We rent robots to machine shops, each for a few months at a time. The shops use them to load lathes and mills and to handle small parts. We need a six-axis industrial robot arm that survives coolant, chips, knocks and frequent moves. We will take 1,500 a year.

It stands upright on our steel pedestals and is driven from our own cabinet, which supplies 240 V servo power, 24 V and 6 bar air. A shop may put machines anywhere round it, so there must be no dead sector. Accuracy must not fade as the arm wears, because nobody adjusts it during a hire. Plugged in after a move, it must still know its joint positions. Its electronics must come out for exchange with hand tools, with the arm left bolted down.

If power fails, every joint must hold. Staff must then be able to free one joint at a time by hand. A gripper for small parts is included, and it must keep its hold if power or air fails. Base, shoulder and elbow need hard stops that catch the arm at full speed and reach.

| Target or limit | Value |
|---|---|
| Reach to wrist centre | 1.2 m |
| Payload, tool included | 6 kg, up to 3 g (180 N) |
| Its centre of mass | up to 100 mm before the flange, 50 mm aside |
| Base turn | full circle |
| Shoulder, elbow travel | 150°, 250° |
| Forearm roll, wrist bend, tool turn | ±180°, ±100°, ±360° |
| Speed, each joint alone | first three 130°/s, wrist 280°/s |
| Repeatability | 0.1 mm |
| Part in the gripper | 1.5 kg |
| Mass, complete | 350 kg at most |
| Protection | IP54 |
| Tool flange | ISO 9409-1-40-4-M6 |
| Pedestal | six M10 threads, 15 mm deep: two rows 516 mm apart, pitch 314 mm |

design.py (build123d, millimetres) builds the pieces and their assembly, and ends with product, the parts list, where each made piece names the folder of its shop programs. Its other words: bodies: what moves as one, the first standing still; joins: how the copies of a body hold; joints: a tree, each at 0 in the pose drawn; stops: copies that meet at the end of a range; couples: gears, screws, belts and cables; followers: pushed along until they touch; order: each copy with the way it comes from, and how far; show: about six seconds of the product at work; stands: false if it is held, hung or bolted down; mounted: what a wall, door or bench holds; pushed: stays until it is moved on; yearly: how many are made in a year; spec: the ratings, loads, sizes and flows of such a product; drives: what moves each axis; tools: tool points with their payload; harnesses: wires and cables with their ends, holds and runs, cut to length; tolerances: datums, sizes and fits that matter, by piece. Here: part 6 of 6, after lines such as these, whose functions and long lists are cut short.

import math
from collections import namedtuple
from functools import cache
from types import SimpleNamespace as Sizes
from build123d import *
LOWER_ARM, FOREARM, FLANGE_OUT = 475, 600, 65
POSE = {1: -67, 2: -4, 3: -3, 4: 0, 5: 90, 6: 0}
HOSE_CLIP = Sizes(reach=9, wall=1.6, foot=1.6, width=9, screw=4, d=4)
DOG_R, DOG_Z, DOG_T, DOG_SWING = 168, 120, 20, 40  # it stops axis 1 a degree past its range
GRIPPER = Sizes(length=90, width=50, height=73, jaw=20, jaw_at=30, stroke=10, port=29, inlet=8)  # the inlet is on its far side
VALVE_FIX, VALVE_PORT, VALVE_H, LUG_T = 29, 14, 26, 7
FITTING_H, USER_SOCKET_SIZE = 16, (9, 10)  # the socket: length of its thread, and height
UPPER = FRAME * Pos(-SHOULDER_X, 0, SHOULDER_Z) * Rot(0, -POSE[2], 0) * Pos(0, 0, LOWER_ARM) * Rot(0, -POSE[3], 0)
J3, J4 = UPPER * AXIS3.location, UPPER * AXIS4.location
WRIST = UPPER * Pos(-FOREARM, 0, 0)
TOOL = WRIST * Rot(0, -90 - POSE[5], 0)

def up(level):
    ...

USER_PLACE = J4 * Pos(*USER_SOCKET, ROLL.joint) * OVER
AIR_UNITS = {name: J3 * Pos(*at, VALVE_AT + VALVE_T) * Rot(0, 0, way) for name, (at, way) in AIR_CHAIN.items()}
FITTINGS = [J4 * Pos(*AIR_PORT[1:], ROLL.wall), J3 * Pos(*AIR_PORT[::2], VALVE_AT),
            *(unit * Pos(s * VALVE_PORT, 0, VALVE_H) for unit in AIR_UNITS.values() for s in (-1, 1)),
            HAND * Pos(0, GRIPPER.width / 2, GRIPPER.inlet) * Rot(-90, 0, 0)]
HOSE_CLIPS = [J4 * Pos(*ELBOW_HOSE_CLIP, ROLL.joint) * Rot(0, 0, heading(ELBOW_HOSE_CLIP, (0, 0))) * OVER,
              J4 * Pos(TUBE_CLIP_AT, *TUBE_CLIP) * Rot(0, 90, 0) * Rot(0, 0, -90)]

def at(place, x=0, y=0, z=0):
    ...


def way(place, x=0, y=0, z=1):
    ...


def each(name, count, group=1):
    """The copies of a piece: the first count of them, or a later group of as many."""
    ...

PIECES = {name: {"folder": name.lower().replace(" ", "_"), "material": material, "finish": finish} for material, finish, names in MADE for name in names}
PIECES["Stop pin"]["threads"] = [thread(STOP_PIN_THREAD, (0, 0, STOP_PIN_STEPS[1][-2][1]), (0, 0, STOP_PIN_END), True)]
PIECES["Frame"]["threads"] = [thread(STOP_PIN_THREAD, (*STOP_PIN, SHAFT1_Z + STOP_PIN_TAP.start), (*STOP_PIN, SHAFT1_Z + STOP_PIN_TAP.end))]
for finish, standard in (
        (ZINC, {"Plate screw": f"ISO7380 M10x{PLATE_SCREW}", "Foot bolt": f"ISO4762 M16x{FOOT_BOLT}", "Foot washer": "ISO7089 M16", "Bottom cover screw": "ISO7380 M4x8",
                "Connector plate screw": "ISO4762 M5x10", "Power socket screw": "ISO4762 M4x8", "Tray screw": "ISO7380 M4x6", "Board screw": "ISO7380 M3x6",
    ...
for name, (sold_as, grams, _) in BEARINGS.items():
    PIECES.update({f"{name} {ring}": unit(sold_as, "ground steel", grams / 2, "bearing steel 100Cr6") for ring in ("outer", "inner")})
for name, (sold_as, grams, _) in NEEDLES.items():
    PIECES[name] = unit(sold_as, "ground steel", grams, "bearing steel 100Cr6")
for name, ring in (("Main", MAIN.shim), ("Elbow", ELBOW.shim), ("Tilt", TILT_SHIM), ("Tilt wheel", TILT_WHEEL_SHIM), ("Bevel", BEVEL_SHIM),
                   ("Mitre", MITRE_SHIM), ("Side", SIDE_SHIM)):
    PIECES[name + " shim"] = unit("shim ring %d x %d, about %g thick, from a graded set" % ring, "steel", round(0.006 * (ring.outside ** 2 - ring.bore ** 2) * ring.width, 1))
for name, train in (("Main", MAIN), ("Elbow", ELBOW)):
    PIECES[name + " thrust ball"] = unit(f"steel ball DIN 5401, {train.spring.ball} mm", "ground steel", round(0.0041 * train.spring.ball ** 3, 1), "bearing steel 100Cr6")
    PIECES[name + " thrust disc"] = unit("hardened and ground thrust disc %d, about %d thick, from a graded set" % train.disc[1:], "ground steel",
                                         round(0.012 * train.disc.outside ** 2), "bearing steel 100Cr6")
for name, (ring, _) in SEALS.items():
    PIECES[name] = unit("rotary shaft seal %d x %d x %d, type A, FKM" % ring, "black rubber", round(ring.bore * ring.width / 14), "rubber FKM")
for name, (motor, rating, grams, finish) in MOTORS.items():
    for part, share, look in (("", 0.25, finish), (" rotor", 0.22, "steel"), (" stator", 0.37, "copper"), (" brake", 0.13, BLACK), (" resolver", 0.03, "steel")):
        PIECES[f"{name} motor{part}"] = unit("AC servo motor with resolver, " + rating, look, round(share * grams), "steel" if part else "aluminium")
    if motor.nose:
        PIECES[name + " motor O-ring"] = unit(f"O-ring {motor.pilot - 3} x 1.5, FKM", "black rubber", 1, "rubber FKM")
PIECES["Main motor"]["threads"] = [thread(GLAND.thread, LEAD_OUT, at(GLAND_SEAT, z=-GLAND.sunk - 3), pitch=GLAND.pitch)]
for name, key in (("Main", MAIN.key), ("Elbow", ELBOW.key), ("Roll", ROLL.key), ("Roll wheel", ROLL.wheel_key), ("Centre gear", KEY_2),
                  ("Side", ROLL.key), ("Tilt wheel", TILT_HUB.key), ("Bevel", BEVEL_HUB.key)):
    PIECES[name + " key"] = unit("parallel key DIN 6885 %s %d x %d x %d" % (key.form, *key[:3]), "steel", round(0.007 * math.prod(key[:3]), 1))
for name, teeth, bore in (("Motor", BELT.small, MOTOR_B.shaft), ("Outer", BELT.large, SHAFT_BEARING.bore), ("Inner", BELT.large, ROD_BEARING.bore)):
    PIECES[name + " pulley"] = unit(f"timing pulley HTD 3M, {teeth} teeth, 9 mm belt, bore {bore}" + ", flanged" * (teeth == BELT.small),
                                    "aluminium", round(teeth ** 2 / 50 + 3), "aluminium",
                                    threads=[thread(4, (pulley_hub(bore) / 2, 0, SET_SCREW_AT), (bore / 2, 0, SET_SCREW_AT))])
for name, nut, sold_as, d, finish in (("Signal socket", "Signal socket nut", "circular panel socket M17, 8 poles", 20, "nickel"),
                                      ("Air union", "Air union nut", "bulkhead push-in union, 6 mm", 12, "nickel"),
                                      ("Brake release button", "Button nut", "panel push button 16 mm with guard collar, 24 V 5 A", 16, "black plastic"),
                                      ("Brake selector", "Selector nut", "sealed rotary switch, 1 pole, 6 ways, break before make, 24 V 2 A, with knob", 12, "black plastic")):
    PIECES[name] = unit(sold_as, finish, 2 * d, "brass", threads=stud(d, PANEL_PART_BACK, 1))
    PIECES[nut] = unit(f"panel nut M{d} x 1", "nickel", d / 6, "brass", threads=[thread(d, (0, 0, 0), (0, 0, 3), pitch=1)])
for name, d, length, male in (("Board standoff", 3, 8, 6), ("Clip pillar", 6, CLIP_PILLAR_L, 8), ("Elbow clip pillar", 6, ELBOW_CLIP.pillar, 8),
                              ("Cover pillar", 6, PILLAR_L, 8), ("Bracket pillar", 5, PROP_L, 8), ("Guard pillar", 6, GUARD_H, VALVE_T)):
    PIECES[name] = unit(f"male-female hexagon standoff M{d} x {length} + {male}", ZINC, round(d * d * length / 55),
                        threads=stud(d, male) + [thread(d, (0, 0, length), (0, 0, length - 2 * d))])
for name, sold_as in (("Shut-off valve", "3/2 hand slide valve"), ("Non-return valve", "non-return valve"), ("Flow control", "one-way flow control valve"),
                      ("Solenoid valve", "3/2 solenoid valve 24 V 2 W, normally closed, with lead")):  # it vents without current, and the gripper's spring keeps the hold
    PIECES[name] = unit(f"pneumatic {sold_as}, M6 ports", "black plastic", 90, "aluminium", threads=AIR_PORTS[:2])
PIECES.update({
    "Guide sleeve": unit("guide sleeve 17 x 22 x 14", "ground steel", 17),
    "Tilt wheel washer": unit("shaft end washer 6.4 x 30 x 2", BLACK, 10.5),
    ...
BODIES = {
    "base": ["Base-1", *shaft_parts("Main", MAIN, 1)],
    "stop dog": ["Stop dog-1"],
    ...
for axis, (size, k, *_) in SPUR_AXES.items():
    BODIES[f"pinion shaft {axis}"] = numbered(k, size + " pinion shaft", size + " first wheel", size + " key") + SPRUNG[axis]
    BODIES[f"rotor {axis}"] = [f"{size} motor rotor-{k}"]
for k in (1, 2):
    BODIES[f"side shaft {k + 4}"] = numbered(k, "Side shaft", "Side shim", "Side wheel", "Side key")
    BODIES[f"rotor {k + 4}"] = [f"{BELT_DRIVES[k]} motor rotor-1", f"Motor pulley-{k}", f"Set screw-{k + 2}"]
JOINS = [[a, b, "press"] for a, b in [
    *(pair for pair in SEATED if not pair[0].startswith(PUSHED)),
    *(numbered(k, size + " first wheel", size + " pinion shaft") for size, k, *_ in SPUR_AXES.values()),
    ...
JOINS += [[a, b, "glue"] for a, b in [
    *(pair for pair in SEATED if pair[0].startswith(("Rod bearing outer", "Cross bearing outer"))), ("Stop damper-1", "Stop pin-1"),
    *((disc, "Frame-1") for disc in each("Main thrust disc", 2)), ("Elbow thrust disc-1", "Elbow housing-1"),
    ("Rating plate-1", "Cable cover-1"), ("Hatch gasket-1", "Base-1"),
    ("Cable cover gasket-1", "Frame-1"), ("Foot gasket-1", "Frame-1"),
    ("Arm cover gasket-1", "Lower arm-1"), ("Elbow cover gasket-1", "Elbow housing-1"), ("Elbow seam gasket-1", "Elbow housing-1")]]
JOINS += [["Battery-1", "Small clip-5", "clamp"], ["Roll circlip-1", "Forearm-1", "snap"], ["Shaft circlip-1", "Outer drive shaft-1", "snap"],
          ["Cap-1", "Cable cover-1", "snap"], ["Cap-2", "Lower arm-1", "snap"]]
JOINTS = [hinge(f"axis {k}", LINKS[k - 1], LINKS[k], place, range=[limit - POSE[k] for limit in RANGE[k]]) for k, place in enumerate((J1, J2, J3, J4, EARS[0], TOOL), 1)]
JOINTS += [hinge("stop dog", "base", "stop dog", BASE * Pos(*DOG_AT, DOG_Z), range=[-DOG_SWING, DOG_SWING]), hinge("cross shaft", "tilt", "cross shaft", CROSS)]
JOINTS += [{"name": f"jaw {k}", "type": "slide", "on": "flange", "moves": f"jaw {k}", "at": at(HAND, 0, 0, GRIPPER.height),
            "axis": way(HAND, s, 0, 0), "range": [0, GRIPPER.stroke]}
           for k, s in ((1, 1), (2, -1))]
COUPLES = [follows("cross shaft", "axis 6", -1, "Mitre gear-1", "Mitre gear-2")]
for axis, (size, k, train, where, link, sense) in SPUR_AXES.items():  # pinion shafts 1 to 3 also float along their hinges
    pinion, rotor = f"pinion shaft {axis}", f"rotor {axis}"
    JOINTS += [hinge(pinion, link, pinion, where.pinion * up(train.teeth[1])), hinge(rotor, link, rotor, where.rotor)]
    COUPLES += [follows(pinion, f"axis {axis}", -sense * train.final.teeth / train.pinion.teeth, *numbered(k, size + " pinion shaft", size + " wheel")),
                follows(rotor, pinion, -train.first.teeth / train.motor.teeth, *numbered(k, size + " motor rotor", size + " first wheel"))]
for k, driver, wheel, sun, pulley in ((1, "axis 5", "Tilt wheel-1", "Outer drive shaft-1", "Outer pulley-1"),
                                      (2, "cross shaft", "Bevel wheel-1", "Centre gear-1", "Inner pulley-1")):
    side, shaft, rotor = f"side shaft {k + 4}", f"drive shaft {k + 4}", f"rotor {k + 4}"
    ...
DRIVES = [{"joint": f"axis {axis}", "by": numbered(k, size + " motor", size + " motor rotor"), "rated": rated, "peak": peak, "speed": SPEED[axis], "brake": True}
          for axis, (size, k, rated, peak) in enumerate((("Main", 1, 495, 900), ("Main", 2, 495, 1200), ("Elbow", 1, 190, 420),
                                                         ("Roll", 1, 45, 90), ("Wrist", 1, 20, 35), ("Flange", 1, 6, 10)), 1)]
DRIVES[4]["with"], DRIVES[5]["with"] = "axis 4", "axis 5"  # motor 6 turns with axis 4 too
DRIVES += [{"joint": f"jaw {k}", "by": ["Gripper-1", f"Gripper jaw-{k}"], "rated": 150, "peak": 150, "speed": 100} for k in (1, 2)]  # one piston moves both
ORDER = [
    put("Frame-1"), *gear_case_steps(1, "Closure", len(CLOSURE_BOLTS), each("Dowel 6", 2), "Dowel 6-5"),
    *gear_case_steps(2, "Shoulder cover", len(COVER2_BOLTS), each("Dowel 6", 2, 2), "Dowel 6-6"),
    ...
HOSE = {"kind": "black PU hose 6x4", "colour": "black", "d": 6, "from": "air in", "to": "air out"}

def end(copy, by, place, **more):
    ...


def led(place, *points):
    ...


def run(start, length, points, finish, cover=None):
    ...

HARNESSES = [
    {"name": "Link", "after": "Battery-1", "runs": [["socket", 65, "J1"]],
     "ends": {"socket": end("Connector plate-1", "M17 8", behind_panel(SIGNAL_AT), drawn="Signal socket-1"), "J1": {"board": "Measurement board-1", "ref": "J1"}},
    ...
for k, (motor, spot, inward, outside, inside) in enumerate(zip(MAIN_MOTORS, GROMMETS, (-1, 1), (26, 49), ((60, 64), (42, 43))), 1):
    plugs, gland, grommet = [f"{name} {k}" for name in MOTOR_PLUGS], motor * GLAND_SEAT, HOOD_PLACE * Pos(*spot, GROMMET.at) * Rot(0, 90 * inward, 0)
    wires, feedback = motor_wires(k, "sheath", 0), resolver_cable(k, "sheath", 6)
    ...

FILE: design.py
HARNESSES += [
    {"name": "Valve lead", "after": "Hose clip screw-2", "runs": [["plug", 200, *led(J3, (-215, 55, 262), (-170, 0, 296), (-110, 0, 296)), "coil"]],
     "ends": {"plug": end("User socket-1", "M8 3", USER_PLACE * up(USER_SOCKET_SIZE[1])),
              "coil": end("Solenoid valve-1", "lead", AIR_UNITS["Solenoid valve"] * Pos(VALVE_FIX + 7, 0, VALVE_H / 2) * Rot(0, 90, 0))},
     "cables": [{"kind": "2x0.25 PUR cable", "d": 3.5, "from": "plug", "to": "coil", "cores": [["VALVE", "1", "1", "brown", 0.1], ["VALVE_0V", "3", "2", "blue", 0.1]]}]},
    {"name": "Gripper hose", "after": "Hose clip screw-2", "cables": [{**HOSE, "kind": "clear PU hose 4x2.5", "colour": "clear", "d": HOSE_CLIP.d}],
     "ends": {name: end(f"Small fitting-{k}", "fitting", FITTINGS[k - 3] * up(FITTING_H)) for k, name in enumerate(("air in", "air out"), 1)},
     "holds": {f"clip {k}": {"by": f"Hose clip-{k}", "at": at(place, -HOSE_CLIP.reach, 0, HOSE_CLIP.d / 2 + HOSE_CLIP.wall), "along": way(place, 0, 1, 0)}
               for k, place in enumerate(HOSE_CLIPS, 1)},
     "runs": [run("air in", 450, led(J3, (-90, -40, 362), (-160, 60, 310), (-166, 112, 210), (-164, 112, 135)), "clip 1"),
              run("clip 1", 440, led(UPPER, (-174, 94, 46), (-205, 98, 6), (-280, 84, -30), (-370, 70, -14)), "clip 2"),
              run("clip 2", 575, led(WRIST, (80, 80, 0), (10, 120, -48)), "air out")]}]
# Hoses on the valve plate, from unit to unit: free length, and the crest of the loop.
for k, (length, crest) in enumerate(((190, (-92, 108, 335)), (110, (0, 84, 352)), (220, (-4, 0, 368)), (105, (-42, -100, 350)),
                                     (100, (-21, -19, 358)), (115, (-78, -28, 346))), 1):
    HARNESSES.append({"name": f"Air hose {k}", "after": "Hose clip screw-2", "runs": [["air in", length, at(J3, *crest), "air out"]], "cables": [HOSE],
                      "ends": {name: end(f"Fitting-{n}", "fitting", FITTINGS[n - 1] * up(FITTING_H)) for name, n in (("air in", 2 * k), ("air out", 2 * k + 1))}})

product = {
    "name": "Six-axis industrial robot arm, 1.2 m, 6 kg",
    "yearly": 1500,
    "pieces": PIECES, "bodies": BODIES, "joins": JOINS, "joints": JOINTS, "couples": COUPLES, "drives": DRIVES,
    "followers": [{"joint": "stop dog", "between": ["Stop dog-1", "Stop damper-1"], "pushed": True}],
    "stops": [{"joint": "stop dog", "at": limit, "between": ["Stop dog-1", "Base-1"]} for limit in (-DOG_SWING, DOG_SWING)],
    "tools": [{"on": "Tool flange-1", "at": at(TOOL, 0, 0, FLANGE_OUT), "payload_kg": 6}],
    # Each gear cover is screwed to its empty case with mandrels through the seats of both shafts; the dowel holes are then drilled and reamed
    # through the cover into the case, and the two are marked as a pair. The drive trunnion, centred by its pilot, is so dowelled on the empty tilt housing.
    "tolerances": {"together": [["Frame", "Closure"], ["Frame", "Shoulder cover"], ["Elbow housing", "Elbow gear cover"], ["Tilt housing", "Drive trunnion"]]},
    "harnesses": HARNESSES,
    "order": ORDER,
    "stands": False, "mounted": ["Mounting plate-1", *each("Plate screw", 6)],
    "show": [{"move": {"axis 1": 67, "axis 2": 20, "axis 3": 10, "axis 5": -23}, "seconds": 1.1},
             {"move": {"axis 2": 50, "axis 3": 12, "axis 5": -55, "axis 6": 90}, "seconds": 0.7},
             {"move": {"jaw 1": GRIPPER.stroke, "jaw 2": GRIPPER.stroke}, "seconds": 0.3},
             {"move": {"axis 2": 5, "axis 3": -10, "axis 5": 0}, "seconds": 0.7},
             {"move": {"axis 1": -40, "axis 2": 35, "axis 3": -45, "axis 4": 90, "axis 5": -120, "axis 6": -90}, "seconds": 1.3},
             {"move": {"axis 4": -110, "axis 6": 180}, "seconds": 0.7},
             {"move": {"jaw 1": 0, "jaw 2": 0}, "seconds": 0.3},
             {"move": {f"axis {k}": 0 for k in POSE}, "seconds": 1.1}],
    "spec": {"grams": 250000 + 65500 + 3000,  # robot, mounting plate, gripper with its valves and their guard
             "ip": 54, "mates": [["Tool flange-1", "PCD 40"]],
             "loads": [{"on": "Tool flange-1", "newtons": 180, "way": [0, 0, -1], "at": at(TOOL, 0, 0, FLANGE_OUT)}],  # the payload at 3 g
             "flows": [{"of": "air", "bar": 6, "in": at(FITTINGS[0], z=FITTING_H - 1), "out": at(FITTINGS[1], z=FITTING_H - 1), "bore": 2.5}]}}
